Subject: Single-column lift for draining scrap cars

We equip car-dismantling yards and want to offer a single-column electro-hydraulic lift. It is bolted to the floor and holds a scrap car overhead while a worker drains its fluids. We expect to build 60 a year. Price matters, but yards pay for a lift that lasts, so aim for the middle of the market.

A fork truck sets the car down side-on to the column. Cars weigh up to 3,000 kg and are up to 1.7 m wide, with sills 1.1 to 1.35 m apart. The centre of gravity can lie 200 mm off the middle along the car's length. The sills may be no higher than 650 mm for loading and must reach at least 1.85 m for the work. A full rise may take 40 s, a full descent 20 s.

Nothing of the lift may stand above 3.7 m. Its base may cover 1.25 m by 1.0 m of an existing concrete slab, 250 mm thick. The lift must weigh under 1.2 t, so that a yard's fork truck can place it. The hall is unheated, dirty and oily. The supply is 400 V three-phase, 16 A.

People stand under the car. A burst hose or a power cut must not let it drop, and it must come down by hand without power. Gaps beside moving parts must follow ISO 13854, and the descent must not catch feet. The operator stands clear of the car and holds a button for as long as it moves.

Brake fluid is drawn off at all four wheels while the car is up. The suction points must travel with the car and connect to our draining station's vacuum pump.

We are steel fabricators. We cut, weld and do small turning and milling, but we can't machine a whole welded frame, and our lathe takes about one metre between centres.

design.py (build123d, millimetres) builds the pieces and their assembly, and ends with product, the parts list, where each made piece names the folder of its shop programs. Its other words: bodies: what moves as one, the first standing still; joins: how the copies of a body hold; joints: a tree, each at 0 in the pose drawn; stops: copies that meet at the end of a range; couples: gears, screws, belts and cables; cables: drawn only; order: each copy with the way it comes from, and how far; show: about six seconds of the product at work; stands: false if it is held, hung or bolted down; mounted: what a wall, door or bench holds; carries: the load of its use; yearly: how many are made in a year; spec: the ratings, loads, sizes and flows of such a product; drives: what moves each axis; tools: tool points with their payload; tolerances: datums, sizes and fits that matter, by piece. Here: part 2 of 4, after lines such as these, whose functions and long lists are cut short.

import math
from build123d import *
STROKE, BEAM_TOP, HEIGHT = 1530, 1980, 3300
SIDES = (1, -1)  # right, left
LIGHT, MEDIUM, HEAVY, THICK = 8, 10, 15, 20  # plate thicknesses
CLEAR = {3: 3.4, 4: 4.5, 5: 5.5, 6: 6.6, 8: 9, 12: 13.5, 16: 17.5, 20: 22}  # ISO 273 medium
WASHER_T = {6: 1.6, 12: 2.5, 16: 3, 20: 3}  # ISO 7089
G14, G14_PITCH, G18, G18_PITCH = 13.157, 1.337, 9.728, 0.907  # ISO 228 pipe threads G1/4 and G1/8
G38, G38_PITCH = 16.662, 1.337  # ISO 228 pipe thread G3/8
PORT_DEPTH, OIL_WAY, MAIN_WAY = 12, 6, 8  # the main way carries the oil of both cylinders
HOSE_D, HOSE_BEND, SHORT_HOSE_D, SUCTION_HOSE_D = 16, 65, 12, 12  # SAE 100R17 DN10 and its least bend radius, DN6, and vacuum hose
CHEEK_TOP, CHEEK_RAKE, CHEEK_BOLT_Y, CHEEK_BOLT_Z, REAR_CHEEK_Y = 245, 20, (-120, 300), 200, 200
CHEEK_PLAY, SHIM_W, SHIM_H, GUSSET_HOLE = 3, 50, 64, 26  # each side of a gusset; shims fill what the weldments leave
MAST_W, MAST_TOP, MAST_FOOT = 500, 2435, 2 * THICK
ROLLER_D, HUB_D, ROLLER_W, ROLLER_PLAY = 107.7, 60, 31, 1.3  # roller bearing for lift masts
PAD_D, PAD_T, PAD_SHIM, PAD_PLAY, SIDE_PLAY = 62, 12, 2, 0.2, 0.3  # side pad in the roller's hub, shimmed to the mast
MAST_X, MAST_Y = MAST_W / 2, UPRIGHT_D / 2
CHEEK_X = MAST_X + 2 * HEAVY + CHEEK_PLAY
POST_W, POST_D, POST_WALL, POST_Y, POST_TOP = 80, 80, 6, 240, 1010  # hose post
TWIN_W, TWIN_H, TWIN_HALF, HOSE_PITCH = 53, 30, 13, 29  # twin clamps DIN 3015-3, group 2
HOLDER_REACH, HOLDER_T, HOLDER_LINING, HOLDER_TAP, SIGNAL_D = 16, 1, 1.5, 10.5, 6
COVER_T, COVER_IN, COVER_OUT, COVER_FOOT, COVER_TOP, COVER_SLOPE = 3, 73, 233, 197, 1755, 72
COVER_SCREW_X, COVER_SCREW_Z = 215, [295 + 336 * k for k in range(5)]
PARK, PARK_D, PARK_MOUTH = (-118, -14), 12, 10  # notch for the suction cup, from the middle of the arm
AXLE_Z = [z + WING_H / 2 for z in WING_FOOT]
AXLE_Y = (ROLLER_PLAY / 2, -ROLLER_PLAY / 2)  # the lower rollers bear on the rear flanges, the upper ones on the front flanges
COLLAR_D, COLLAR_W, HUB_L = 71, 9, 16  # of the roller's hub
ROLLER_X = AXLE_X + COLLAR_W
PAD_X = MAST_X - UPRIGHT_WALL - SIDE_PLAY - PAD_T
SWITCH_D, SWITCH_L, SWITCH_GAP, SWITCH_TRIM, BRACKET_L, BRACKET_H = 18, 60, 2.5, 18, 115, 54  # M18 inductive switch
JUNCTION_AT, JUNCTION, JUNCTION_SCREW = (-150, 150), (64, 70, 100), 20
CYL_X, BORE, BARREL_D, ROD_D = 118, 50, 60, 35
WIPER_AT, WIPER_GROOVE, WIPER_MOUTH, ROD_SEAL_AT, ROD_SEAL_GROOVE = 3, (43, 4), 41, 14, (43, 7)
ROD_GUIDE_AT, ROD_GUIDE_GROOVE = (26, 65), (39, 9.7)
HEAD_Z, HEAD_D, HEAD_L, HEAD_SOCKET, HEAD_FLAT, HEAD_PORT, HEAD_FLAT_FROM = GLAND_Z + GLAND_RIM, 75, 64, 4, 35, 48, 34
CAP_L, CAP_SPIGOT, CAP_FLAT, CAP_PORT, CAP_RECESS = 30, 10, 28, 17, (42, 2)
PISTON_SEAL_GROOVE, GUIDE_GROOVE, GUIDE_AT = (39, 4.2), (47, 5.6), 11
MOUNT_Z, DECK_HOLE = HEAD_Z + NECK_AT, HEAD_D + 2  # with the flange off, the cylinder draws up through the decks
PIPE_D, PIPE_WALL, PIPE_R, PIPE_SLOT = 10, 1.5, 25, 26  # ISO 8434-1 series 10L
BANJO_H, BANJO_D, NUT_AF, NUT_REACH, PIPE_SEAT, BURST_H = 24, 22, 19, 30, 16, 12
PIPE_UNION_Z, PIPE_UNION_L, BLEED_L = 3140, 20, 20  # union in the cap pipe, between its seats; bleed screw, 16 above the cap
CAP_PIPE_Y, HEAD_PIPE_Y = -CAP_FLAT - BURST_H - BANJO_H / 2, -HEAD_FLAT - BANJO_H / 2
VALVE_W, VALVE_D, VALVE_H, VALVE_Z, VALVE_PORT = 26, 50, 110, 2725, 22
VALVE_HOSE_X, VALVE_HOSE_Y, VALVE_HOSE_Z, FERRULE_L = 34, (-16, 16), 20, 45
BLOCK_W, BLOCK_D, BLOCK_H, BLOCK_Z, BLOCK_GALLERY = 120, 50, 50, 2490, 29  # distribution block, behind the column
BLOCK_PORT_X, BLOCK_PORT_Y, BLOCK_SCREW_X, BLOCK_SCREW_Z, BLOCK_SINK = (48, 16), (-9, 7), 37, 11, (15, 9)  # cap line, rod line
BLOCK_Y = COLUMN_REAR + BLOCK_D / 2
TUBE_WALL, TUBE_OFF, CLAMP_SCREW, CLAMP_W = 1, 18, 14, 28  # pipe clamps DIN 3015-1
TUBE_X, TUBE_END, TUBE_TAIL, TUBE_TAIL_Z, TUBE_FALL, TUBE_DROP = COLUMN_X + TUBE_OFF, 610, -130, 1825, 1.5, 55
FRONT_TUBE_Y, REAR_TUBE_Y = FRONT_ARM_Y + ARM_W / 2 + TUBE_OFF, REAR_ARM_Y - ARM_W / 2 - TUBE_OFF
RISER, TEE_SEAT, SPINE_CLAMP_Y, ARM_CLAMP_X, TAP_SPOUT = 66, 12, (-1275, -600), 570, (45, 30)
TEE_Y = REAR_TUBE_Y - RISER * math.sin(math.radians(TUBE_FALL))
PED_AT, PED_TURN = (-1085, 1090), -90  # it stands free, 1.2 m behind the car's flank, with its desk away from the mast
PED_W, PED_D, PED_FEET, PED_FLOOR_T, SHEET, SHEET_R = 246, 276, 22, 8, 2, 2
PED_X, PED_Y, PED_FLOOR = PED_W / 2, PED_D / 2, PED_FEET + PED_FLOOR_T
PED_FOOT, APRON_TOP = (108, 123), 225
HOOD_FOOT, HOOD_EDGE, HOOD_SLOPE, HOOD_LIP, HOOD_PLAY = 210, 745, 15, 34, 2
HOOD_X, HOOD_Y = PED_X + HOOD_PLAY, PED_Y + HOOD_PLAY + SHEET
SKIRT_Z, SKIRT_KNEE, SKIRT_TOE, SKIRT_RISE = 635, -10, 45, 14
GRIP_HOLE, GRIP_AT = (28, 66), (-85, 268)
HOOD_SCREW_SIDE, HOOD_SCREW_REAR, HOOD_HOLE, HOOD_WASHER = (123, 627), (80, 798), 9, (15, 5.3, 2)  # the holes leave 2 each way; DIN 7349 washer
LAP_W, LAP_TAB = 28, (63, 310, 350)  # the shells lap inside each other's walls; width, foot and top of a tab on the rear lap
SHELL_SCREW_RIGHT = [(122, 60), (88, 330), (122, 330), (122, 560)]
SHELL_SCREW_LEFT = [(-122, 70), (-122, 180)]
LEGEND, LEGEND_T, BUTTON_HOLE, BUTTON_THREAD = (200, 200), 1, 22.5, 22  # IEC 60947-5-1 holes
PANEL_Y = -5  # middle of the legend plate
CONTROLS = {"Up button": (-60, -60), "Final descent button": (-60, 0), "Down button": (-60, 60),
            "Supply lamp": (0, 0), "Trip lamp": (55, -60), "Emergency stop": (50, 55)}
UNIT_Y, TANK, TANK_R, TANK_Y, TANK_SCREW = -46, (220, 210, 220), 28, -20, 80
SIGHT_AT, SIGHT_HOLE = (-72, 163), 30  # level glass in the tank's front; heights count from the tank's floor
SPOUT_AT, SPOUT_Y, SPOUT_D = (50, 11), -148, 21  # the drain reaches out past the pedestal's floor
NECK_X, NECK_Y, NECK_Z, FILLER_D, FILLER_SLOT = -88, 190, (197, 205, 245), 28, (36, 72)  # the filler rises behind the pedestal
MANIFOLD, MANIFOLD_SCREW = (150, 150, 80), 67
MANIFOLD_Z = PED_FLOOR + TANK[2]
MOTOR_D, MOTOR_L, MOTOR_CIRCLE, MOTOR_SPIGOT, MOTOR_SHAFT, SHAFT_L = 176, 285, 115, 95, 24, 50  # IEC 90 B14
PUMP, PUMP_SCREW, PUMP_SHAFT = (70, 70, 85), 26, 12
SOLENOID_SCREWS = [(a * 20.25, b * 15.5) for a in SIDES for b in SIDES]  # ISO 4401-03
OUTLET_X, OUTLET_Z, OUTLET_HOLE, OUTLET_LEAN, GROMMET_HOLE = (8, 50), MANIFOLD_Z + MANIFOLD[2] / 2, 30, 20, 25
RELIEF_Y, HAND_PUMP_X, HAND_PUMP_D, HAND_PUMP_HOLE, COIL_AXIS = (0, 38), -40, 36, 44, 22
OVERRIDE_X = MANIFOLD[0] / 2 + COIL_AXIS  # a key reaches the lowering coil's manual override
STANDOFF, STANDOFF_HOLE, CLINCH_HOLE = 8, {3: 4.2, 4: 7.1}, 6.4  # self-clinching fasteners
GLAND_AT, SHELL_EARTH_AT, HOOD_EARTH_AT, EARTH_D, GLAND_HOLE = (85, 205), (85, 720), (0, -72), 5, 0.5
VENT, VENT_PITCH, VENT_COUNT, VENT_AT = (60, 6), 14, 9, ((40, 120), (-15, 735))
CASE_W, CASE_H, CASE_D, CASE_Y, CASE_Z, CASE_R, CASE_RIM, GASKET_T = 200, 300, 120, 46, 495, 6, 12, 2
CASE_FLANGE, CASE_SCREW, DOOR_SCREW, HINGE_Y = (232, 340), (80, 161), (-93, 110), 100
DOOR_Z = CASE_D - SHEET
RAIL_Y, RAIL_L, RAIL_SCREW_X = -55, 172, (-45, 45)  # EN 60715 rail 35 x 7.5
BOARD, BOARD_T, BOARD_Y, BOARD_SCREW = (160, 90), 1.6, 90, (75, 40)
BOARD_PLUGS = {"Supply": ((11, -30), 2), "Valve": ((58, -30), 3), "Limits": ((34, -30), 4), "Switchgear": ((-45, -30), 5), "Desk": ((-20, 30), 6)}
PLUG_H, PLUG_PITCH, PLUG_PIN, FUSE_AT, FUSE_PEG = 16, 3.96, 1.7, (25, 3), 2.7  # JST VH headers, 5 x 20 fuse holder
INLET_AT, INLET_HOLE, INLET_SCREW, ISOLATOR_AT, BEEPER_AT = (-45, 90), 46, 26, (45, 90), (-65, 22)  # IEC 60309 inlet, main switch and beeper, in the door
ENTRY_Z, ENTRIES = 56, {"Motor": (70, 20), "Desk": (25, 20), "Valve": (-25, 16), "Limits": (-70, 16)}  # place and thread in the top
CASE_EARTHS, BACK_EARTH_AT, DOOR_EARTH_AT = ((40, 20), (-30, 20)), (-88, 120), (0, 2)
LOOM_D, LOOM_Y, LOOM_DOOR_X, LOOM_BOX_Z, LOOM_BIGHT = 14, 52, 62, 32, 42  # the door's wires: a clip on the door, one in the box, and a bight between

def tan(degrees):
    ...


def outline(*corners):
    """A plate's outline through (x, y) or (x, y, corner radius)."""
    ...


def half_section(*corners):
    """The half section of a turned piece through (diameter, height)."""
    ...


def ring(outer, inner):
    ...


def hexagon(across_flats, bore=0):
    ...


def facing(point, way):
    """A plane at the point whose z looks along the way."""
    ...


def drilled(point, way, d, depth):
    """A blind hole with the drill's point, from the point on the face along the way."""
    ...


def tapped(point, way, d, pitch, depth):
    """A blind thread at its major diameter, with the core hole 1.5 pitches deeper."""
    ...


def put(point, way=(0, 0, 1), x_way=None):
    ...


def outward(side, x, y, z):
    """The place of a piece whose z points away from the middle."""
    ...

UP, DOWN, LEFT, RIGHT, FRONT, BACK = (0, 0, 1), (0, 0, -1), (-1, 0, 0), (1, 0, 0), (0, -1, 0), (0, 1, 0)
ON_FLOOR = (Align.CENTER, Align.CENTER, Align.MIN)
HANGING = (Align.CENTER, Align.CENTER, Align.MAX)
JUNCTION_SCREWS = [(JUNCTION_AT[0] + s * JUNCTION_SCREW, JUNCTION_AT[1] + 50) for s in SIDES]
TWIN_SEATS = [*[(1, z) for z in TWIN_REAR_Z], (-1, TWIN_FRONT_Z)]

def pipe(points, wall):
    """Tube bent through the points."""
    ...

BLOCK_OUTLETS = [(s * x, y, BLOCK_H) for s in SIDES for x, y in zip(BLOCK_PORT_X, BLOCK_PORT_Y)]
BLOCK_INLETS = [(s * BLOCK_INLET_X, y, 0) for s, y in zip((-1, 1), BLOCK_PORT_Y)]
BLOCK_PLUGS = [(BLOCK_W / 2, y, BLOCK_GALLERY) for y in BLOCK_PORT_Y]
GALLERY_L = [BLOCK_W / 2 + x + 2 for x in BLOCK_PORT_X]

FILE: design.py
BLOCK_SCREWS = [(s * BLOCK_SCREW_X, BLOCK_D / 2, BLOCK_SCREW_Z) for s in SIDES]
PLUG_DEPTH = 8
# Ports with their way in, thread, pitch, drilling and its depth
BLOCK_PORTS = ((BLOCK_OUTLETS, DOWN, G14, G14_PITCH, OIL_WAY, BLOCK_H - BLOCK_GALLERY), (BLOCK_INLETS, UP, G38, G38_PITCH, MAIN_WAY - 0.5, BLOCK_GALLERY))


def make_distribution_block():
    """Two galleries, each from one inlet below to the two cylinders above."""
    with BuildPart() as block:
        Box(BLOCK_W, BLOCK_D, BLOCK_H, align=ON_FLOOR)
        for ports, way, d, pitch, bore, reach in BLOCK_PORTS:
            add([tapped(p, way, d, pitch, PORT_DEPTH) for p in ports], mode=Mode.SUBTRACT)
            add([drilled(p, way, bore, reach) for p in ports], mode=Mode.SUBTRACT)
        add([tapped(p, LEFT, G18, G18_PITCH, PLUG_DEPTH) for p in BLOCK_PLUGS], mode=Mode.SUBTRACT)
        add([drilled(p, LEFT, MAIN_WAY, length) for p, length in zip(BLOCK_PLUGS, GALLERY_L)], mode=Mode.SUBTRACT)
        with Locations([facing(p, BACK) for p in BLOCK_SCREWS]):
            CounterBoreHole(CLEAR[8] / 2, BLOCK_SINK[0] / 2, BLOCK_SINK[1])
    return block.part


# ---------------------------------------------------------------- suction tubes, each drawn flat
def along_spine(y):
    return (y - TEE_Y) / math.cos(math.radians(TUBE_FALL))


FRONT_TUBE = [(0, -TEE_SEAT, 0), (0, along_spine(FRONT_TUBE_Y), 0), (TUBE_END - TUBE_X, along_spine(FRONT_TUBE_Y), 0)]
REAR_TUBE = [(0, 0, TEE_SEAT), (0, 0, RISER), (TUBE_END - TUBE_X, 0, RISER)]
TAIL_TUBE = [(0, TEE_SEAT, 0), (0, along_spine(TUBE_TAIL), 0), (0, along_spine(TUBE_TAIL), -TUBE_DROP)]


def make_front_suction_tube():
    return pipe(FRONT_TUBE, TUBE_WALL)


def make_rear_suction_tube():
    return pipe(REAR_TUBE, TUBE_WALL)


def make_tail_suction_tube():
    return pipe(TAIL_TUBE, TUBE_WALL)


# ---------------------------------------------------------------- pedestal
def roof_z(y):
    """Height of the hood's sloping top."""
    return HOOD_EDGE + (y + HOOD_Y) * tan(HOOD_SLOPE)


PANEL = Plane(origin=(0, PANEL_Y, roof_z(PANEL_Y)), x_dir=RIGHT, z_dir=(0, -tan(HOOD_SLOPE), 1))
TANK_SCREWS = [(a * TANK_SCREW, TANK_Y + b * TANK_SCREW) for a in SIDES for b in SIDES]
BOARD_SCREWS = [(a * BOARD_SCREW[0], b * BOARD_SCREW[1]) for a in SIDES for b in SIDES]
CASE_SCREWS = [(a * CASE_SCREW[0], b * CASE_SCREW[1]) for a in SIDES for b in SIDES]
ROOF_T, SHELL_DROP = SHEET / math.cos(math.radians(HOOD_SLOPE)), 5


def make_pedestal_floor():
    with BuildPart() as floor:
        with BuildSketch():
            RectangleRounded(PED_W + 8, PED_D + 8, 8)
        extrude(amount=PED_FLOOR_T)
        with GridLocations(2 * PED_FOOT[0], 2 * PED_FOOT[1], 2, 2):
            Hole(8 / 2)
        with Locations(TANK_SCREWS):
            Hole(CLEAR[8] / 2)
    return floor.part


def shell_section(side, lap):
    """A shell seen from above: the side wall on that side, the front (right) or the back (left), and a lap inside the other shell's wall."""
    x, y, t, r = PED_X, PED_Y, SHEET, SHEET_R
    corners = [(x, y), (x, -y, r + t), (t - x, -y, r + t), (t - x, lap - y), (2 * t - x, lap - y), (2 * t - x, t - y, r), (x - t, t - y, r), (x - t, y)]
    return outline(*[(side * a, side * b, *r) for a, b, *r in corners])


def shell_profile():
    """The shell seen from the side: the hood rests on its sloping edge, and clears it at the back."""
    top, seat_end = roof_z(PED_Y) - ROOF_T - SHELL_DROP, PED_Y - SHELL_DROP / tan(HOOD_SLOPE)
    return Plane.YZ * outline((-PED_Y, PED_FLOOR), (PED_Y, PED_FLOOR), (PED_Y, top), (seat_end, top), (-PED_Y, roof_z(-PED_Y) - ROOF_T))


def make_right_shell():
    """Side wall and apron. It is only screwed on, and draws off forward to bare the power unit."""
    wall_front = SHEET + SHEET_R + 8 - PED_Y
    with BuildPart() as shell:
        extrude(shell_section(1, LAP_W), 900)
        extrude(shell_profile(), PED_W, both=True, mode=Mode.INTERSECT)
        extrude(Plane.XY.offset(APRON_TOP) * outline((PED_X, -PED_Y), (PED_X, wall_front), (0, wall_front), (0, 0), (-PED_X, 0), (-PED_X, -PED_Y)),
                900, mode=Mode.SUBTRACT)
        with Locations([facing((PED_X, y, z), RIGHT) for y, z in SHELL_SCREW_RIGHT + [HOOD_SCREW_SIDE]]):
            Hole(CLEAR[6] / 2, SHEET)
        with Locations([facing((SHEET - PED_X, y, z), LEFT) for y, z in SHELL_SCREW_LEFT]):
            Hole(CLINCH_HOLE / 2, SHEET)
        with BuildSketch(Plane.XZ.offset(PED_Y)):
            with Locations((SIGHT_AT[0], PED_FLOOR + SIGHT_AT[1])):
                Circle(SIGHT_HOLE / 2)
            with Locations((SPOUT_AT[0], PED_FLOOR)):
                SlotCenterToCenter(2 * SPOUT_AT[1], SPOUT_D + 7, rotation=90)
        extrude(amount=-SHEET, mode=Mode.SUBTRACT)
    return shell.part


def make_left_shell():
    """Side wall and back, welded to the floor."""
    back, (tab, tab_foot, tab_top) = Plane.XZ.offset(-PED_Y), LAP_TAB
    with BuildPart() as shell:
        extrude(shell_section(-1, tab), 900)
        extrude(shell_profile(), PED_W, both=True, mode=Mode.INTERSECT)
        for low, high in ((0, tab_foot), (tab_top, 900)):
            extrude(Plane.YZ * outline((0, low), (PED_Y - LAP_W, low), (PED_Y - LAP_W, high), (0, high)), PED_X, mode=Mode.SUBTRACT)
        with Locations([facing((PED_X - SHEET, y, z), RIGHT) for y, z in SHELL_SCREW_RIGHT + [HOOD_SCREW_SIDE]], facing((-PED_X, *HOOD_SCREW_SIDE), LEFT)):
            Hole(CLINCH_HOLE / 2, SHEET)
        with Locations([facing((-PED_X, y, z), LEFT) for y, z in SHELL_SCREW_LEFT]):
            Hole(CLEAR[6] / 2, SHEET)
        with Locations([facing((-PED_X, UNIT_Y + y, OUTLET_Z), LEFT) for y in RELIEF_Y]):
            Hole(GROMMET_HOLE / 2, SHEET)  # a key reaches the relief valves
        with BuildSketch(back):
            with Locations((0, CASE_Z)):
                RectangleRounded(CASE_W + 2, CASE_H + 2, CASE_R + 1)
                with Locations(CASE_SCREWS):
                    Circle(CLINCH_HOLE / 2)
            with Locations([(s * HOOD_SCREW_REAR[0], HOOD_SCREW_REAR[1]) for s in SIDES]):
                Circle(CLINCH_HOLE / 2)
            with Locations([(x, OUTLET_Z) for x in OUTLET_X]):
                Circle(OUTLET_HOLE / 2)
            with Locations((OVERRIDE_X, OUTLET_Z)):
                Circle(GROMMET_HOLE / 2)
            with Locations((HAND_PUMP_X, OUTLET_Z)):
                Circle(HAND_PUMP_HOLE / 2)
            with Locations((NECK_X, PED_FLOOR + NECK_Z[2] + 4)):
                RectangleRounded(*FILLER_SLOT, 6, align=(Align.CENTER, Align.MAX))
            with Locations(GLAND_AT):
                Circle((16 + GLAND_HOLE) / 2)
            with Locations(SHELL_EARTH_AT):
                Circle(EARTH_D / 2)
            with Locations(VENT_AT):  # the motor's fan draws air in at the top, and it leaves beside the tank
                with GridLocations(VENT_PITCH, 0, VENT_COUNT, 1):
                    SlotOverall(*VENT, rotation=90)
        extrude(amount=SHEET, mode=Mode.SUBTRACT)
    return shell.part


def make_hood():
    y, t, under = HOOD_Y, SHEET, ROOF_T
    lip = roof_z(y) - HOOD_LIP
    section = outline((-y, HOOD_FOOT), (-y, roof_z(-y), SHEET_R + t), (y, roof_z(y), SHEET_R + t), (y, lip),
                      (y - t, lip), (y - t, roof_z(y - t) - under, SHEET_R), (t - y, roof_z(t - y) - under, SHEET_R), (t - y, HOOD_FOOT))
    with BuildPart() as hood:
        extrude(Plane.YZ * section, HOOD_X, both=True)
        with BuildSketch(PANEL):
            with Locations(list(CONTROLS.values())):
                Circle(BUTTON_HOLE / 2)
            with Locations(HOOD_EARTH_AT):
                Circle(EARTH_D / 2)  # under the legend plate
        extrude(amount=-SHEET, mode=Mode.SUBTRACT)
        with BuildSketch(Plane.XZ.offset(y)):
            with Locations(GRIP_AT):
                RectangleRounded(*GRIP_HOLE, 6)
        extrude(amount=-SHEET, mode=Mode.SUBTRACT)
        with Locations([facing((s * HOOD_SCREW_REAR[0], y, HOOD_SCREW_REAR[1]), BACK) for s in SIDES]):
            Hole(HOOD_HOLE / 2, SHEET)
    return hood.part


def make_hood_side():
    y = HOOD_Y
    with BuildPart() as side:
        extrude(outline((-y, HOOD_FOOT, 5), (SKIRT_TOE - y, HOOD_FOOT, 20), (SKIRT_KNEE, SKIRT_Z, 45), (y - 45, SKIRT_Z, 35),
                        (y - 20, SKIRT_Z - 22, 10), (y, SKIRT_Z - 22, 5),
                        (y, roof_z(y) + SKIRT_RISE, 35), (-y, roof_z(-y) + SKIRT_RISE / 2, 8)), SHEET)
        with Locations(HOOD_SCREW_SIDE):
            Hole(HOOD_HOLE / 2)
    return side.part


def make_legend_plate():
    with BuildPart() as plate:
        with BuildSketch():
            RectangleRounded(*LEGEND, 6)
        extrude(amount=LEGEND_T)
        with Locations(list(CONTROLS.values())):
            Hole(BUTTON_HOLE / 2)
    return plate.part


def make_relay_board():
    with BuildPart() as board:
        Box(*BOARD, BOARD_T, align=ON_FLOOR)
        with Locations(BOARD_SCREWS):
            Hole(3.2 / 2)
        for place, poles in BOARD_PLUGS.values():
            with Locations(place), GridLocations(PLUG_PITCH, 0, poles, 1):
                Hole(PLUG_PIN / 2)
        with Locations(FUSE_AT):
            Hole(FUSE_PEG / 2)
    return board.part


# ---------------------------------------------------------------- bought: fasteners
HEXAGON = {5: (8, 4.7), 6: (10, 5.2), 8: (13, 6.8), 12: (18, 7.5), 16: (24, 10), 20: (30, 12.5)}  # across flats, height
SOCKET_HEAD = {5: (8.5, 4), 6: (10, 5), 8: (13, 6), 16: (24, 14)}  # head, key
ROUND_HEAD = {3: (5.6, 2.4, 2), 4: (7.6, 2.2, 2.5), 5: (9.5, 2.75, 3), 6: (10.5, 3.3, 4)}  # head, height, key
LOCK_NUT = {12: (10.8, 14.4), 20: (18, 24)}  # hexagon, overall


def make_hex_bolt(d, length):
    with BuildPart() as bolt:
        extrude(hexagon(HEXAGON[d][0]), HEXAGON[d][1])
        Cylinder(d / 2, length, align=HANGING)
    return bolt.part


def make_cap_screw(d, length):
    head, key = SOCKET_HEAD[d]
    with BuildPart() as screw:
        Cylinder(head / 2, d, align=ON_FLOOR)
        Cylinder(d / 2, length, align=HANGING)
        extrude(Plane.XY.offset(d) * hexagon(key), -0.55 * d, mode=Mode.SUBTRACT)
    return screw.part


def make_button_screw(d, length):
    head, height, key = ROUND_HEAD[d]
    with BuildPart() as screw:
        Cylinder(head / 2, height, align=ON_FLOOR)
        fillet(screw.edges().sort_by(Axis.Z)[-1], 0.6 * height)
        Cylinder(d / 2, length, align=HANGING)
        extrude(Plane.XY.offset(height) * hexagon(key), -0.6 * height, mode=Mode.SUBTRACT)
    return screw.part


def make_nut(across_flats, d, height):
    with BuildPart() as nut:
        extrude(hexagon(across_flats, d), height)
    return nut.part


def make_lock_nut(d):
    with BuildPart() as nut:
        extrude(hexagon(HEXAGON[d][0], d), LOCK_NUT[d][0])
        extrude(ring(0.93 * HEXAGON[d][0], d), LOCK_NUT[d][1])
    return nut.part


def make_ring(outer, inner, height):
    with BuildPart() as piece:
        extrude(ring(outer, inner), height)
    return piece.part


def make_washer(d):
    return make_ring(*{6: (12, 6.4), 12: (24, 13), 16: (30, 17), 20: (37, 21)}[d], WASHER_T[d])


def turned(*corners):
    with BuildPart() as piece:
        revolve(half_section(*corners))
    return piece.part


def make_clinch_nut():
    return turned((5, -0.9), (CLINCH_HOLE, -0.9), (CLINCH_HOLE, 0), (8.7, 0), (8.7, 2), (5, 2))


def make_stud(d):
    return turned((0, 0), (d, 0), (d, 12), (0, 12))


# ---------------------------------------------------------------- bought: guides and seals
def make_roller_hub():
    """The weld-on hub with the inner race and the pocket of the side pad; the outer ring starts on z = 0."""
    back, floor = -COLLAR_W - HUB_L, PAD_X - PAD_SHIM - ROLLER_X
    return turned((0, back), (HUB_D - 2, back), (HUB_D, back + 1), (HUB_D, -COLLAR_W), (COLLAR_D, -COLLAR_W), (COLLAR_D, 0), (82, 0), (82, 3),
                  (74, 3), (74, ROLLER_W - 3), (PAD_D + PAD_PLAY, ROLLER_W - 3), (PAD_D + PAD_PLAY, floor), (0, floor))


def make_roller_cover():
    """Keeps the outer ring on the hub; its screws are left undrawn."""
    return turned((PAD_D + PAD_PLAY, ROLLER_W - 3), (82, ROLLER_W - 3), (82, ROLLER_W), (PAD_D + PAD_PLAY + 1, ROLLER_W), (PAD_D + PAD_PLAY, ROLLER_W - 0.5))


def make_roller_tyre():
    return turned((82.2, 0), (ROLLER_D - 3, 0), (ROLLER_D, 1.5), (ROLLER_D, ROLLER_W - 1.5), (ROLLER_D - 3, ROLLER_W), (82.2, ROLLER_W),
                  (82.2, ROLLER_W - 3.05), (74.05, ROLLER_W - 3.05), (74.05, 3.05), (82.2, 3.05))


def make_side_pad():
    """Slides greased on the upright's web; its sunk screw is left undrawn."""
    return turned((0, 0), (PAD_D - 1, 0), (PAD_D, 0.5), (PAD_D, PAD_T - 1), (PAD_D - 2, PAD_T), (0, PAD_T))


def make_pad_shim():
    return turned((0, -PAD_SHIM), (PAD_D - 1, -PAD_SHIM), (PAD_D - 1, 0), (0, 0))


def make_o_ring():
    with BuildPart() as o_ring:
        Torus(45 / 2 + 1.5, 1.5)
    return o_ring.part


def make_piston_seal():
    root, half = PISTON_SEAL_GROOVE[0], PISTON_SEAL_GROOVE[1] / 2 - 0.1
    return turned((root, -half + 0.6), (BORE - 4, -half), (BORE - 1, -half), (BORE + 1.4, -0.5), (BORE + 1.4, 0.5),
                  (BORE - 1, half), (BORE - 4, half), (root, half - 0.6))


def split_ring(outer, inner, groove):
    """Cut through on one side, so that it springs into its groove."""
    with BuildPart() as guide:
        extrude(ring(outer, inner), groove / 2 - 0.05, both=True)
        Box(outer, 1.5, 2 * groove, align=(Align.MIN, Align.CENTER, Align.CENTER), mode=Mode.SUBTRACT)
    return guide.part


def make_guide_ring():
    return split_ring(BORE - 0.1, *GUIDE_GROOVE)


def make_rod_guide_ring():
    return split_ring(ROD_GUIDE_GROOVE[0], ROD_D + 0.1, ROD_GUIDE_GROOVE[1])


def make_rod_seal():
    groove, width = ROD_SEAL_GROOVE
    return turned((ROD_D + 0.2, 0), (groove, 0), (groove, width - 1), (groove - 2.5, width - 1), ((groove + ROD_D) / 2, 3),
                  (ROD_D + 1.5, width - 1), (ROD_D - 1, width - 1.5))


def make_wiper():
    """Its foot sits in the groove, and its lip reaches out through the gland's open mouth."""
    groove, width = WIPER_GROOVE
    return turned((ROD_D - 1, 0.5 - WIPER_AT), (ROD_D + 1.5, -WIPER_AT), (WIPER_MOUTH - 0.5, 0), (groove, 0),
                  (groove, width - 0.2), (ROD_D + 1, width - 0.2), (ROD_D + 1, 0))


# ---------------------------------------------------------------- bought: fittings
def socket(point, way, across_flats, length, x_way=None):
    """The nut of a cutting-ring fitting; the tube's end seats at the point."""
    return extrude(Plane(origin=point, z_dir=way, x_dir=x_way) * hexagon(across_flats, PIPE_D), length, mode=Mode.PRIVATE)


def rod(start, end, d):
    span = Vector(end) - Vector(start)
    return Solid.make_cylinder(d / 2, span.length, facing(start, span))


def make_banjo():
    middle = BANJO_H / 2
    with BuildPart() as banjo:
        Cylinder(BANJO_D / 2, BANJO_H, align=ON_FLOOR)
        add([rod((0, 0, middle), (PIPE_SEAT, 0, middle), 16), socket((PIPE_SEAT, 0, middle), RIGHT, NUT_AF, NUT_REACH - PIPE_SEAT, BACK)])
        Hole(G14 / 2 + 0.05)
        add([rod((0, 0, middle - 4), (0, 0, middle + 4), 17), rod((0, 0, middle), (PIPE_SEAT, 0, middle), 7)], mode=Mode.SUBTRACT)
    return banjo.part


def make_cap_banjo():
    """The banjo at the highest point, with a bleed screw opposite its pipe."""
    seat = facing((2 - BANJO_D / 2, 0, BANJO_H / 2), LEFT)
    with BuildPart() as banjo:
        add(make_banjo())
        extrude(seat * hexagon(11), BLEED_L / 2)
        extrude(seat * ring(7, 2), BLEED_L)
    return banjo.part


def make_pipe_union():
    with BuildPart() as union:
        extrude(hexagon(17, PIPE_D - 2 * PIPE_WALL), PIPE_UNION_L / 2, both=True)
        add([socket((0, 0, s * PIPE_UNION_L / 2), (0, 0, s), NUT_AF, NUT_REACH - PIPE_SEAT) for s in SIDES])
    return union.part


BANJO_BOLT_L = BANJO_H + 9


def make_banjo_bolt():
    with BuildPart() as bolt:
        extrude(hexagon(NUT_AF), 6)
        Cylinder(G14 / 2, BANJO_BOLT_L, align=HANGING)
        add([rod((0, 0, -BANJO_BOLT_L), (0, 0, 4 - BANJO_H / 2), OIL_WAY + 1), rod((-10, 0, -BANJO_H / 2), (10, 0, -BANJO_H / 2), OIL_WAY)], mode=Mode.SUBTRACT)
    return bolt.part


def make_burst_valve():
    """Screws into the cap's port and takes the banjo bolt; its plate and spring are left undrawn."""
    with BuildPart() as valve:
        extrude(hexagon(NUT_AF), BURST_H)
        Cylinder(G14 / 2, PORT_DEPTH - 2, align=HANGING)
        Hole(OIL_WAY / 2)
        add(rod((0, 0, 2), (0, 0, BURST_H), G14), mode=Mode.SUBTRACT)
    return valve.part


def holding_valve(side):
    """A dual overcentre valve with its elbows: pipes in front, hoses toward the middle."""
    inner = -side * VALVE_HOSE_X
    with BuildPart() as valve:
        Box(VALVE_W, VALVE_D, VALVE_H)
        for way, y in ((1, CAP_PIPE_Y), (-1, HEAD_PIPE_Y)):
            z = way * VALVE_PORT
            extrude(facing((0, 0, way * VALVE_H / 2), (0, 0, way)) * hexagon(21), 18)
            add([rod((0, 0, 0), (0, 0, way * (VALVE_H / 2 + 38)), 12), rod((0, 0, z), (0, y - 8, z), 17), rod((0, y, z), (0, y, z + way * PIPE_SEAT), 15),
                 socket((0, y, z + way * PIPE_SEAT), (0, 0, way), NUT_AF, NUT_REACH - PIPE_SEAT)])
            add([rod((0, 0, z), (0, y - 3.5, z), 8), rod((0, y, z), (0, y, z + way * PIPE_SEAT), 7)], mode=Mode.SUBTRACT)
        for y in VALVE_HOSE_Y:
            add([rod((0, y, VALVE_HOSE_Z), (inner - side * 8, y, VALVE_HOSE_Z), 17), rod((inner, y, VALVE_HOSE_Z), (inner, y, VALVE_HOSE_Z - FERRULE_L), 15)])
            extrude(Plane(origin=(inner, y, VALVE_HOSE_Z - 12), z_dir=DOWN) * hexagon(NUT_AF), 10)
    return valve.part


def make_right_holding_valve():
    return holding_valve(1)


def make_left_holding_valve():
    return holding_valve(-1)


def band_outline(grow):
    """Round the barrel and its valve."""
    radius, x, y = BARREL_D / 2 + grow, BARREL_D / 2 + VALVE_W + grow, VALVE_D / 2 + grow
    angle = math.atan2(y, -x) - math.acos(radius / math.hypot(x, y))
    touch = (radius * math.cos(angle), radius * math.sin(angle))
    with BuildSketch() as band:
        with BuildLine():
            Polyline(touch, (-x, y), (-x, -y), (touch[0], -touch[1]))
            ThreePointArc(touch, (radius, 0), (touch[0], -touch[1]))
        make_face()
    return band.sketch


def make_valve_clip():
    with BuildPart() as clip:
        extrude(band_outline(0.8), 6, both=True)
        with Locations((BARREL_D / 2 + 4, 0, 0)):
            Box(8, 18, 12)
        extrude(band_outline(0), 6, both=True, mode=Mode.SUBTRACT)
    return clip.part


HOSE_END_L, MAIN_END_L, MAIN_AF, FERRULE_D = 36, 46, 22, 21


def hose_end(d, across_flats, ferrule, length, bore):
    with BuildPart() as end:
        Cylinder(d / 2, PORT_DEPTH - 2, align=HANGING)
        extrude(hexagon(across_flats), 8)
        Cylinder(ferrule / 2, length, align=ON_FLOOR)
        Hole(bore / 2)
    return end.part


def make_hose_end():
    return hose_end(G14, NUT_AF, 17, HOSE_END_L, OIL_WAY)


def make_main_hose_end():
    return hose_end(G38, MAIN_AF, FERRULE_D, MAIN_END_L, MAIN_WAY)


CONE_THREAD, CONE_L, OUTLET_L, OUTLET_D = 18, 11, 126, 22  # ISO 8434-1 series 12L: M18 x 1.5
ELBOW_REACH, ELBOW_DROP = 36, 62


def make_outlet_stud():
    """Reaches from the manifold out through the pedestal's back, where its hexagon and its cone lie in the open."""
    with BuildPart() as outlet:
        Cylinder(G38 / 2, PORT_DEPTH - 2, align=HANGING)
        Cylinder(OUTLET_D / 2, OUTLET_L - 12, align=ON_FLOOR)
        extrude(Plane.XY.offset(OUTLET_L) * hexagon(MAIN_AF + 2), -12)
        Cylinder(CONE_THREAD / 2, OUTLET_L + CONE_L, align=ON_FLOOR)
        Hole((MAIN_WAY + 1) / 2)
    return outlet.part


def make_hose_elbow():
    """Its swivel nut screws onto the outlet's cone, whose end lies on z = 0; the hose leaves along -y."""
    with BuildPart() as elbow:
        with BuildLine() as path:
            FilletPolyline((0, 0, 0), (0, 0, ELBOW_REACH - CONE_L), (0, -ELBOW_DROP, ELBOW_REACH - CONE_L), radius=18)
        sweep(ring(12, MAIN_WAY), path=path.line)
        extrude(hexagon(MAIN_AF, CONE_THREAD), 3 - CONE_L)
        extrude(hexagon(MAIN_AF, MAIN_WAY), 6)
        extrude(facing((0, -ELBOW_DROP, ELBOW_REACH - CONE_L), BACK) * ring(FERRULE_D, MAIN_WAY), 34)
    return elbow.part


def make_gallery_plug():
    with BuildPart() as plug:
        Cylinder(G18 / 2, PLUG_DEPTH - 2, align=HANGING)
        extrude(hexagon(5), -4, mode=Mode.SUBTRACT)
    return plug.part


def make_twin_clamp():
    """One half; its split face lies on z = 0."""
    with BuildPart() as half:
        Box(TWIN_W, TWIN_H, TWIN_HALF, align=ON_FLOOR)
        Hole(CLEAR[8] / 2)
        add([rod((s * HOSE_PITCH / 2, -20, 0), (s * HOSE_PITCH / 2, 20, 0), HOSE_D) for s in SIDES], mode=Mode.SUBTRACT)
    return half.part


def make_pipe_clamp():
    """One half; its split face lies on z = 0, and the tube runs along y."""
    with BuildPart() as half:
        with BuildSketch():
            with Locations((CLAMP_SCREW / 2, 0)):
                RectangleRounded(CLAMP_SCREW + 18, CLAMP_W, 4)
        extrude(amount=TUBE_OFF)
        with Locations((CLAMP_SCREW, 0)):
            Hole(CLEAR[6] / 2)
        add(rod((0, -20, 0), (0, 20, 0), PIPE_D), mode=Mode.SUBTRACT)
    return half.part


SUCTION_AF, SUCTION_NUT, SUCTION_BORE, DRAIN_HOSE_D = 17, 15, 7, 8


def make_suction_tee():
    ways = [Vector(way) for way in (FRONT, BACK, UP)]
    with BuildPart() as tee:
        Box(15, 15, 15)
        add([rod((0, 0, 0), way * TEE_SEAT, 14) for way in ways])
        add([socket(way * TEE_SEAT, way, SUCTION_AF, SUCTION_NUT, x_way) for way, x_way in zip(ways, (UP, UP, BACK))])
        add([rod((0, -TEE_SEAT, 0), (0, TEE_SEAT, 0), SUCTION_BORE), rod((0, 0, 0), (0, 0, TEE_SEAT), SUCTION_BORE - 1)], mode=Mode.SUBTRACT)
    return tee.part


UNION_L = 25


def make_hose_union():
    with BuildPart() as union:
        add([socket((0, 0, 0), UP, SUCTION_AF, SUCTION_NUT, BACK), rod((0, 0, 0), (0, 0, -UNION_L), 15)])
        Hole(SUCTION_BORE / 2)
    return union.part


def make_suction_tap():
    reach, drop = TAP_SPOUT
    with BuildPart() as tap:
        add([socket((0, 0, 0), LEFT, SUCTION_AF, SUCTION_NUT), rod((0, 0, 0), (reach - 15, 0, 0), 18), rod((0, 0, 0), (reach + 7, 0, 0), 14),
             rod((reach, 0, 0), (reach, 0, -drop), 11), rod((15, 0, 0), (15, 0, 15), 10)])
        with Locations((22, 0, 17)):
            Box(28, 7, 6)
        add([rod((0, 0, 0), (reach + 3, 0, 0), SUCTION_BORE), rod((reach, 0, 0), (reach, 0, -drop), 5)], mode=Mode.SUBTRACT)
    return tap.part


CUP_SPOUT = (12, 25)

def make_suction_cup():
    """Its neck sits in the plate's notch; the plate's outer face lies on z = 0."""
    reach, drop = CUP_SPOUT
    with BuildPart() as cup:
        revolve(half_section((0, reach + 8), (14, reach + 8), (14, 3), (19, 3), (19, 0), (PARK_D, 0), (PARK_D, -MEDIUM), (18, -MEDIUM), (22, -MEDIUM - 20),
                             (16, -MEDIUM - 20), (6, -MEDIUM - 6), (6, reach + 3), (0, reach + 3)))
        add(rod((0, -4, reach), (0, -drop, reach), 11))
        add(rod((0, 0, reach), (0, -drop, reach), 5), mode=Mode.SUBTRACT)
    return cup.part


COUPLING_OFF, COUPLING_TAIL = 13, 35


def make_suction_coupling():
    with BuildPart() as coupling:
        Cylinder(G18 / 2, 7, align=HANGING)
        extrude(hexagon(SUCTION_AF), 2 * COUPLING_OFF)
        add([rod((0, 0, 0), (0, 0, 50), 12), rod((0, 0, COUPLING_OFF), (0, COUPLING_TAIL, COUPLING_OFF), 15)])
        add([rod((0, 0, 9), (0, 0, 50), 8), rod((0, 0, COUPLING_OFF), (0, COUPLING_TAIL, COUPLING_OFF), SUCTION_BORE)], mode=Mode.SUBTRACT)
    return coupling.part


# ---------------------------------------------------------------- bought: power unit; manifold, motor, coupling and gear pump about the motor's axis
MOTOR_SCREWS = [(MOTOR_CIRCLE / 2 * math.cos(a), MOTOR_CIRCLE / 2 * math.sin(a)) for a in (math.radians(45 + 90 * k) for k in range(4))]
MANIFOLD_SCREWS = [(a * MANIFOLD_SCREW, b * MANIFOLD_SCREW) for a in SIDES for b in SIDES]
PUMP_SCREWS = [(s * PUMP_SCREW, -s * PUMP_SCREW) for s in SIDES]
RETURN_AT, SOLENOID_H = (-48, 0), 35
TERMINAL_BOX, TERMINAL_BOX_Z, MOTOR_GLAND_X, COUPLING_L = (90, 42, 90), 130, 97, 64  # the box faces the shell that comes off
MOTOR_GLAND = (MOTOR_GLAND_X + 5, 25, TERMINAL_BOX_Z + 60)
HALF_BLOCK, MID_BLOCK = MANIFOLD[0] / 2, MANIFOLD[2] / 2


def thread(male, d, pitch, start, way, length):
    return {"male": male, "d": d, "pitch": pitch, "from": list(start), "to": list(Vector(start) + Vector(way) * length)}


SIGHT_GLASS, SPOUT = (SIGHT_AT[0], TANK_Y - TANK[1] / 2, SIGHT_AT[1]), (SPOUT_AT[0], SPOUT_Y, SPOUT_AT[1])
NECK = [(NECK_X, TANK_Y + TANK[1] / 2 - TANK_R, NECK_Z[0]), (NECK_X, NECK_Y, NECK_Z[1]), (NECK_X, NECK_Y, NECK_Z[2])]
TANK_BOSSES = ([thread(False, 8, 1.25, (x, y, 0), UP, 14) for x, y in TANK_SCREWS]
               + [thread(False, 8, 1.25, (x, y + UNIT_Y, TANK[2]), DOWN, 14) for x, y in MANIFOLD_SCREWS] + [thread(False, 20, 1.5, SIGHT_GLASS, BACK, 10)])
TANK_THREADS = TANK_BOSSES + [thread(False, 22, 1.5, NECK[-1], DOWN, 10), thread(False, 14, 1.5, SPOUT, BACK, 10)]
MANIFOLD_THREADS = ([thread(False, 8, 1.25, (x, y, 0), UP, 14) for x, y in PUMP_SCREWS]
                    + [thread(False, 5, 0.8, (HALF_BLOCK, y, MID_BLOCK + z), LEFT, 13) for y, z in SOLENOID_SCREWS]
                    + [thread(False, G38, G38_PITCH, (x, HALF_BLOCK, MID_BLOCK), FRONT, PORT_DEPTH) for x in OUTLET_X]
                    + [thread(False, 20, 1.5, (-HALF_BLOCK, y, MID_BLOCK), RIGHT, 26) for y in RELIEF_Y]
                    + [thread(False, G38, G38_PITCH, (*RETURN_AT, 0), UP, PORT_DEPTH), thread(False, 20, 1.5, (0, -HALF_BLOCK, MID_BLOCK), BACK, 26),
                       thread(False, 20, 1.5, (HAND_PUMP_X, HALF_BLOCK, MID_BLOCK), FRONT, 26)])
MOTOR_THREADS = [thread(False, 8, 1.25, (x, y, 0), UP, 14) for x, y in MOTOR_SCREWS]
PUMP_THREADS = [thread(False, 18, 1.5, (0, 0, -PUMP[2]), UP, 14)]


def tapped_holes(threads):
    return [rod(t["from"], t["to"], t["d"]) for t in threads]


def make_oil_tank():
    with BuildPart() as tank:
        with BuildSketch():
            with Locations((0, TANK_Y)):
                RectangleRounded(*TANK[:2], TANK_R)
        extrude(amount=TANK[2])
        room = offset(tank.part, amount=-2, mode=Mode.PRIVATE)
        with BuildLine() as neck:
            FilletPolyline(NECK, radius=PIPE_R)
        mouth, spout_end = Plane(origin=NECK[-1]), Vector(SPOUT) + Vector(BACK) * 30
        for d, mode in ((FILLER_D, Mode.ADD), (20, Mode.SUBTRACT)):
            with BuildSketch(mouth):
                Circle(d / 2)
            sweep(path=neck.line, mode=mode)
        add(rod(SPOUT, spout_end, SPOUT_D))
        add(room, mode=Mode.SUBTRACT)
        add([rod(t["from"], Vector(t["to"]) + (Vector(t["to"]) - Vector(t["from"])) * 0.2, t["d"] + 7) for t in TANK_BOSSES])
        add(tapped_holes(TANK_THREADS), mode=Mode.SUBTRACT)
        add([rod(SPOUT, spout_end, 12), rod(SIGHT_GLASS, Vector(SIGHT_GLASS) + Vector(BACK) * 20, 16)], mode=Mode.SUBTRACT)
        with BuildSketch(Plane.XY.offset(TANK[2])):
            with Locations((0, UNIT_Y)):
                RectangleRounded(116, 116, 20)
        extrude(amount=-2, mode=Mode.SUBTRACT)
    return tank.part


def make_filler_cap():
    return turned((0, -9), (22, -9), (22, 0), (34, 0), (34, 16), (28, 20), (0, 20))


def tank_plug(d, across_flats):
    with BuildPart() as plug:
        Cylinder(d / 2, 9, align=HANGING)
        extrude(hexagon(across_flats), 7)
    return plug.part


def make_level_glass():
    return tank_plug(20, 24)


def make_drain_plug():
    return tank_plug(14, 19)


def make_manifold():
    with BuildPart() as block:
        Box(*MANIFOLD, align=ON_FLOOR)
        Hole(50 / 2)
        add(rod((0, 0, MANIFOLD[2]), (0, 0, MANIFOLD[2] - 4), MOTOR_SPIGOT + 0.05), mode=Mode.SUBTRACT)
        with Locations(MANIFOLD_SCREWS + MOTOR_SCREWS):
            Hole(CLEAR[8] / 2)
        add([rod((x, y, 0), (x, y, 10), 15) for x, y in MOTOR_SCREWS] + tapped_holes(MANIFOLD_THREADS), mode=Mode.SUBTRACT)
    return block.part


def make_motor():
    cowl = MOTOR_L - 75
    with BuildPart() as motor:
        revolve(half_section((0, -SHAFT_L), (MOTOR_SHAFT, -SHAFT_L), (MOTOR_SHAFT, -3), (MOTOR_SPIGOT, -3),
                             (MOTOR_SPIGOT, 0), (140, 0), (140, 18), (152, 28), (152, cowl),
                             (MOTOR_D, cowl), (MOTOR_D, MOTOR_L - 12), (MOTOR_D - 24, MOTOR_L), (130, MOTOR_L), (130, MOTOR_L - 3), (0, MOTOR_L - 3)))
        with BuildSketch(Plane.XY.offset(30)):
            with PolarLocations(MOTOR_D / 2 - 8, 24):
                Rectangle(14, 3)
        extrude(amount=cowl - 30)
        with Locations((MOTOR_GLAND_X - 4, 0, TERMINAL_BOX_Z)):
            Box(TERMINAL_BOX[1] + 8, TERMINAL_BOX[0], TERMINAL_BOX[2])
        add(rod((*MOTOR_GLAND[:2], TERMINAL_BOX_Z), MOTOR_GLAND, 22))
        with Locations((MOTOR_SHAFT / 2, 0, -SHAFT_L)):
            Box(6, 8, 40, align=ON_FLOOR)  # key DIN 6885
        add(tapped_holes(MOTOR_THREADS), mode=Mode.SUBTRACT)
    return motor.part


PUMP_SHAFT_L, COUPLING_Z0 = 24, 6


def make_pump_coupling():
    """Keyed to the motor's shaft above, and slotted for the pump's tang below."""
    socket_z = MANIFOLD[2] - SHAFT_L - COUPLING_Z0
    with BuildPart() as coupling:
        Cylinder(42 / 2, COUPLING_L, align=ON_FLOOR)
        with BuildSketch(Plane.XY.offset(socket_z)):
            Circle(MOTOR_SHAFT / 2 + 0.02)
            with Locations((MOTOR_SHAFT / 2, 0)):
                Rectangle(6.6, 8.2)
        extrude(amount=COUPLING_L, mode=Mode.SUBTRACT)
        Box(PUMP_SHAFT + 0.5, 6.05, PUMP_SHAFT_L - COUPLING_Z0, align=ON_FLOOR, mode=Mode.SUBTRACT)
    return coupling.part


def make_gear_pump():
    with BuildPart() as pump:
        with BuildSketch():
            RectangleRounded(*PUMP[:2], 9)
        extrude(amount=-PUMP[2])
        Cylinder(49.95 / 2, 4, align=ON_FLOOR)
        Box(PUMP_SHAFT, 6, PUMP_SHAFT_L, align=ON_FLOOR)
        with Locations(PUMP_SCREWS):
            Hole(CLEAR[8] / 2)
        add(tapped_holes(PUMP_THREADS), mode=Mode.SUBTRACT)
    return pump.part


def make_strainer():
    return turned((12, 12), (18, 12), (18, 0), (24, 0), (24, -60), (58, -60), (58, -110), (0, -110), (0, -108), (54, -108), (54, -62), (12, -62))


def make_return_pipe():
    return turned((12, 10), (G38, 10), (G38, 0), (20, 0), (20, -6), (15, -6), (15, -170), (12, -170))


def cartridge(stem):
    with BuildPart() as valve:
        Cylinder(20 / 2, 24, align=HANGING)
        extrude(hexagon(24), 9)
        if stem:
            Cylinder(14 / 2, stem, align=ON_FLOOR)
    return valve.part


def make_relief_valve():
    return cartridge(stem=38)


def make_check_valve():
    return cartridge(stem=0)


COIL_END, COIL_PLUG_X, COIL_PLUG_TOP = 86, 54, 49


def make_solenoid_valve():
    """A coil with its plug at each end: the lowering one at +x."""
    with BuildPart() as valve:
        Box(66, 46, SOLENOID_H, align=ON_FLOOR)
        for s in SIDES:
            add([rod((s * 33, 0, COIL_AXIS), (s * (COIL_END - 10), 0, COIL_AXIS), 42), rod((s * 33, 0, COIL_AXIS), (s * COIL_END, 0, COIL_AXIS), 24)])
            with Locations((s * COIL_PLUG_X, 0, COIL_AXIS)):
                Box(28, COIL_PLUG_TOP, 28, align=(Align.CENTER, Align.MIN, Align.CENTER))
        with Locations(SOLENOID_SCREWS):
            Hole(CLEAR[5] / 2)
    return valve.part


HAND_PUMP_L, LEVER_PIN, LEVER_L, LEVER_D = 125, 140, 240, 14


def make_hand_pump():
    """A cartridge that reaches out through the pedestal's back, with a fork for its lever."""
    with BuildPart() as pump:
        Cylinder(20 / 2, 24, align=HANGING)
        Cylinder(HAND_PUMP_D / 2, HAND_PUMP_L, align=ON_FLOOR)
        extrude(Plane.XY.offset(HAND_PUMP_L) * hexagon(30), 2 * (LEVER_PIN - HAND_PUMP_L))
        with Locations((0, 0, HAND_PUMP_L + 5)):
            Box(LEVER_D + 0.4, 40, 40, align=ON_FLOOR, mode=Mode.SUBTRACT)
        add(rod((-12, 0, LEVER_PIN), (12, 0, LEVER_PIN), 8))
    return pump.part


def make_hand_pump_lever():
    """About its pin; it hangs along -y."""
    with BuildPart() as lever:
        Box(LEVER_D, 24, 18)
        add([rod((0, 0, 0), (0, -LEVER_L, 0), LEVER_D), rod((0, 90 - LEVER_L, 0), (0, -LEVER_L, 0), 22)])
        add(rod((-12, 0, 0), (12, 0, 0), 8.1), mode=Mode.SUBTRACT)
    return lever.part


# ---------------------------------------------------------------- bought: electrics
def make_limit_switch():
    return turned((0, 0), (SWITCH_D, 0), (SWITCH_D, SWITCH_L - 12), (14, SWITCH_L - 12), (14, SWITCH_L), (0, SWITCH_L))


def make_junction_box():
    with BuildPart() as box:
        with BuildSketch():
            RectangleRounded(*JUNCTION[:2], 6)
        extrude(amount=JUNCTION[2])
        with Locations((0, 45)):
            Box(JUNCTION[0] - 8, 26, 4, align=ON_FLOOR)
        with Locations([(x - JUNCTION_AT[0], y - JUNCTION_AT[1]) for x, y in JUNCTION_SCREWS]):
            Hole(CLEAR[5] / 2)
    return box.part


INLET_HOLES = [(INLET_AT[0] + a * INLET_SCREW, INLET_AT[1] + b * INLET_SCREW) for a in SIDES for b in SIDES]
DOOR_SCREWS = [(DOOR_SCREW[0], s * DOOR_SCREW[1]) for s in SIDES]
CASE_THREADS = [thread(False, 5, 0.8, (x, y, DOOR_Z - GASKET_T), DOWN, 12) for x, y in DOOR_SCREWS]


def knuckles(along):
    """One half of each of the door's hinges; their pins are left undrawn."""
    x, z = CASE_W / 2 + 4.5, DOOR_Z - GASKET_T
    return [rod((x, s * HINGE_Y, z), (x, s * (HINGE_Y + along), z), 8) for s in SIDES]


def make_control_box():
    depth, top = DOOR_Z - GASKET_T, Plane.XZ.offset(-CASE_H / 2)
    with BuildPart() as box:
        with BuildSketch():
            RectangleRounded(CASE_W, CASE_H, CASE_R)
        extrude(amount=depth)
        with BuildSketch(Plane.XY.offset(PED_Y - CASE_Y)):
            RectangleRounded(*CASE_FLANGE, CASE_R)
            with Locations(CASE_SCREWS):
                Circle(CLEAR[5] / 2, mode=Mode.SUBTRACT)
        extrude(amount=SHEET)
        with Locations([(CASE_W / 2, s * (HINGE_Y - 10), depth - 2.5) for s in SIDES]):
            Box(6, 20, 3, align=(Align.MIN, Align.CENTER, Align.CENTER))
        add(knuckles(-20))
        with BuildSketch(Plane.XY.offset(SHEET)):
            RectangleRounded(CASE_W - 2 * SHEET, CASE_H - 2 * SHEET, CASE_R - SHEET)
        extrude(amount=depth - 2 * SHEET, mode=Mode.SUBTRACT)
        with BuildSketch(Plane.XY.offset(depth)):
            RectangleRounded(CASE_W - 2 * CASE_RIM, CASE_H - 2 * CASE_RIM, CASE_R)
        extrude(amount=-SHEET, mode=Mode.SUBTRACT)
        add([rod((x, y, depth), (x, y, depth - 14), 9) for x, y in DOOR_SCREWS])
        add(tapped_holes(CASE_THREADS), mode=Mode.SUBTRACT)
        with BuildSketch():
            with Locations([(x, RAIL_Y) for x in RAIL_SCREW_X]):
                Circle(STANDOFF_HOLE[4] / 2)
            with Locations([(x, BOARD_Y + y) for x, y in BOARD_SCREWS]):
                Circle(STANDOFF_HOLE[3] / 2)
            with Locations(*CASE_EARTHS, BACK_EARTH_AT):
                Circle(EARTH_D / 2)
        extrude(amount=SHEET, mode=Mode.SUBTRACT)
        with BuildSketch(top):
            for x, d in ENTRIES.values():
                with Locations((x, ENTRY_Z)):
                    Circle((d + GLAND_HOLE) / 2)
        extrude(amount=SHEET, mode=Mode.SUBTRACT)
        with Locations(facing((CASE_W / 2, LOOM_Y, LOOM_BOX_Z), RIGHT)):
            Hole(6 / 2, SHEET)
    return box.part


def make_control_box_door():
    """In the box's frame, with the gasket that is foamed onto it."""
    with BuildPart() as door:
        with BuildSketch(Plane.XY.offset(CASE_D)):
            RectangleRounded(CASE_W, CASE_H, CASE_R)
        extrude(amount=-SHEET - GASKET_T)
        with BuildSketch(Plane.XY.offset(DOOR_Z)):
            RectangleRounded(CASE_W - 2 * CASE_RIM, CASE_H - 2 * CASE_RIM, CASE_R)
        extrude(amount=-GASKET_T, mode=Mode.SUBTRACT)
        with Locations([(CASE_W / 2, s * (HINGE_Y + 10), DOOR_Z) for s in SIDES]):
            Box(6, 20, 3, align=(Align.MIN, Align.CENTER, Align.CENTER))
        add(knuckles(20))
        for places, d in ((DOOR_SCREWS, CLEAR[5]), (INLET_HOLES, CLINCH_HOLE), ([INLET_AT], INLET_HOLE), ([ISOLATOR_AT, BEEPER_AT], BUTTON_HOLE),
                          ([DOOR_EARTH_AT], EARTH_D), ([(LOOM_DOOR_X, LOOM_Y)], 6)):
            with Locations([(x, y, CASE_D) for x, y in places]):
                Hole(d / 2, SHEET + GASKET_T)
    return door.part


RAIL_H = 7.5


def make_din_rail():
    half = [(13.5, 0), (13.5, RAIL_H - 1), (17.5, RAIL_H - 1), (17.5, RAIL_H), (12.5, RAIL_H), (12.5, 1)]
    with BuildPart() as rail:
        extrude(Plane.YZ * outline(*half, *[(-y, z) for y, z in reversed(half)]), RAIL_L / 2, both=True)
        with Locations([(x, 0) for x in RAIL_SCREW_X]):
            Hole(CLEAR[4] / 2)
    return rail.part


def din_device(width, height, depth):
    """A case that clips on the rail; the rail's front lies on z = 0."""
    with BuildPart() as case:
        Box(width, height, depth - 20, align=ON_FLOOR)
        Box(width, 45, depth, align=ON_FLOOR)
        for s in SIDES:
            extrude(Plane.YZ * outline(*[(s * y, z) for y, z in ((17.5, 0), (17.5, -1), (16.9, -1), (17.8, -4), (19, -4), (19, 0))]), width / 2 - 5, both=True)
    return case.part


DEVICE_H = 90


def make_motor_breaker():
    return din_device(54, DEVICE_H, 85)


def make_contactor():
    return din_device(45, DEVICE_H, 95)


def make_power_supply():
    return din_device(55, DEVICE_H, 84)


BARREL_REACH, BLOCK_REACH = 16, 46


def operator(*top):
    """The head of a control, with its threaded barrel."""
    return turned((0, -BARREL_REACH), (BUTTON_THREAD, -BARREL_REACH), (BUTTON_THREAD, 0), (29, 0), (29, 8), *top)


def make_push_button():
    return operator((27, 10), (23, 10), (23, 13), (0, 13))


def make_pilot_lamp():
    return operator((26, 9), (24, 14), (14, 17), (0, 17))


def make_beeper():
    return operator((26, 11), (0, 11))


def make_stop_button():
    return operator((20, 8), (20, 18), (40, 18), (40, 26), (34, 31), (20, 33), (0, 33))


def make_switch_knob():
    with BuildPart() as knob:
        add(operator((48, 8), (48, 14), (0, 14)))
        Box(10, 44, 30, align=ON_FLOOR)
    return knob.part


def switch_block(width):
    """Screws onto the barrel behind the panel."""
    with BuildPart() as block:
        Cylinder(30 / 2, 8, align=HANGING)
        with Locations((0, 0, -8)):
            Box(width, width, BLOCK_REACH - 8, align=HANGING)
        Cylinder(BUTTON_THREAD / 2, BARREL_REACH, align=HANGING, mode=Mode.SUBTRACT)
    return block.part


def make_contact_block():
    return switch_block(30)


ISOLATOR_W, INLET_BODY = 44, (44, 30)


def make_isolator_body():
    return switch_block(ISOLATOR_W)


def make_mains_inlet():
    with BuildPart() as inlet:
        with BuildSketch():
            RectangleRounded(68, 68, 6)
        extrude(amount=4)
        extrude(ring(52, 46), 42)
        Cylinder(INLET_BODY[0] / 2, INLET_BODY[1], align=HANGING)
        with PolarLocations(12.5, 4):
            Cylinder(5 / 2, 36, align=ON_FLOOR)
        with GridLocations(2 * INLET_SCREW, 2 * INLET_SCREW, 2, 2):
            Hole(CLEAR[5] / 2)
    return inlet.part


LUG_REACH, LUG_T = 18, 1


def make_earth_lug():
    with BuildPart() as lug:
        with BuildSketch():
            Circle(5)
            Rectangle(LUG_REACH, 5, align=(Align.MIN, Align.CENTER))
            Circle(5.3 / 2, mode=Mode.SUBTRACT)
        extrude(amount=LUG_T)
        add(rod((9, 0, 3), (LUG_REACH, 0, 3), 5))
    return lug.part


def make_board_plug(name):
    with BuildPart() as plug:
        Box(PLUG_PITCH * BOARD_PLUGS[name][1] + 0.7, 8.5, PLUG_H, align=ON_FLOOR)
    return plug.part


GLAND_REACH, PLUG_REACH, MAINS_D = 25, 50, 9


def make_cable_gland(d, cable):
    with BuildPart() as gland:
        Cylinder(d / 2, 8, align=HANGING)
        extrude(hexagon(d + 3), 3.5)
        revolve(half_section((0, 0), (d - 1, 0), (d - 1, 6), (d + 5, 6), (d + 5, GLAND_REACH - 5), (d - 1, GLAND_REACH), (0, GLAND_REACH)))
        Hole(cable / 2 + 0.5)
    return gland.part


def make_gland_nut(d):
    return make_nut(d + 6, d, 5)


def make_hood_socket():
    with BuildPart() as socket:
        Cylinder(ENTRIES["Desk"][1] / 2, 8, align=HANGING)
        extrude(hexagon(27), 4)
        Cylinder(24 / 2, 14, align=ON_FLOOR)
    return socket.part


def make_hood_plug():
    """Its ring screws onto the socket."""
    return turned((0, 14), (24, 14), (24, 5), (29, 5), (29, 20), (24, 20), (24, PLUG_REACH - 8), (14, PLUG_REACH), (0, PLUG_REACH))


def make_grommet(bore, hole, wall):
    lip = hole + 6
    return turned((bore, -wall - 2), (lip, -wall - 2), (lip, -wall), (hole, -wall), (hole, 0), (lip, 0), (lip, 2), (bore, 2))


def make_cable_clip(cable):
    """A P-clip about its screw; the cable runs along y."""
    outer = cable + 2 * HOLDER_LINING
    ends = [(HOLDER_REACH, s * 6, outer / 2) for s in SIDES]
    with BuildPart() as clip:
        with Locations((HOLDER_REACH, 0, 0)):
            Box(HOLDER_REACH + 7, 12, HOLDER_T, align=(Align.MAX, Align.CENTER, Align.MIN))
        Hole(CLEAR[6] / 2)
        add(rod(*ends, outer))
        add(rod(*ends, cable), mode=Mode.SUBTRACT)
    return clip.part


def make_hood_grip():
    width, height = GRIP_HOLE
    with BuildPart() as grip:
        for grow, z0, z1 in ((6, 0, 2), (0, -9, 0), (1, -SHEET - 1.5, -SHEET)):
            with BuildSketch(Plane.XY.offset(z0)):
                RectangleRounded(width + grow, height + grow, 6 + grow / 2)
            extrude(amount=z1 - z0)
        with BuildSketch(Plane.XY.offset(2)):
            RectangleRounded(width - 3, height - 3, 4.5)
        extrude(amount=-9.5, mode=Mode.SUBTRACT)
    return grip.part


def make_pedestal_foot():
    return turned((0, 0), (32, 0), (32, 5), (14, 11), (8, 11), (8, PED_FLOOR + 6), (0, PED_FLOOR + 6))


# ---------------------------------------------------------------- places
PED = Location((*PED_AT, 0), PED_TURN)
UNIT = PED * Pos(0, UNIT_Y, MANIFOLD_Z)
DESK = PED * Location(PANEL)
CASE = PED * put((0, CASE_Y, CASE_Z), BACK, LEFT)
CARD = CASE * Pos(0, BOARD_Y, STANDOFF)
RAIL = CASE * Pos(0, RAIL_Y, STANDOFF)
HAND_PUMP = UNIT * put((HAND_PUMP_X, HALF_BLOCK, MID_BLOCK), BACK, LEFT)
SOLENOID = UNIT * put((HALF_BLOCK, 0, MID_BLOCK), RIGHT, BACK)
BLOCK = Pos(0, BLOCK_Y, BLOCK_Z)
AXLES = [(s, y, z) for y, z in zip(AXLE_Y, AXLE_Z) for s in SIDES]
ROD_FEET = [Location((s * CYL_X, 0, MAST_FOOT), -s * 90) for s in SIDES]
CHEEK_BOLTS = [outward(s, CHEEK_X, y, CHEEK_BOLT_Z) for s in SIDES for y in CHEEK_BOLT_Y]
CHEEK_GRIP = 3 * HEAVY + 2 * CHEEK_PLAY
SHIMS = [p * Pos(0, 0, -k * (HEAVY + CHEEK_PLAY)) for p in CHEEK_BOLTS for k in (1, 2)]
COVER_SCREWS = [put((s * COVER_SCREW_X, -MAST_Y - COVER_T, z), FRONT) for s in SIDES for z in COVER_SCREW_Z]
CAP_PORT_Z = HEIGHT - CAP_L + CAP_PORT
BANJOS = [put((s * CYL_X, -flat, z), FRONT, way) for flat, z, way in ((HEAD_FLAT, HEAD_Z + HEAD_PORT, UP), (CAP_FLAT + BURST_H, CAP_PORT_Z, DOWN))
          for s in SIDES]
MOUNTS = [Location((s * CYL_X, 0, MOUNT_Z), angle) for s in SIDES for angle in (0, 180)]
TWIN_OFF = POST_D / 2 + TWIN_HALF
TWINS = [put((0, POST_Y + face * TWIN_OFF, z), (0, face, 0), RIGHT) for face, z in TWIN_SEATS]
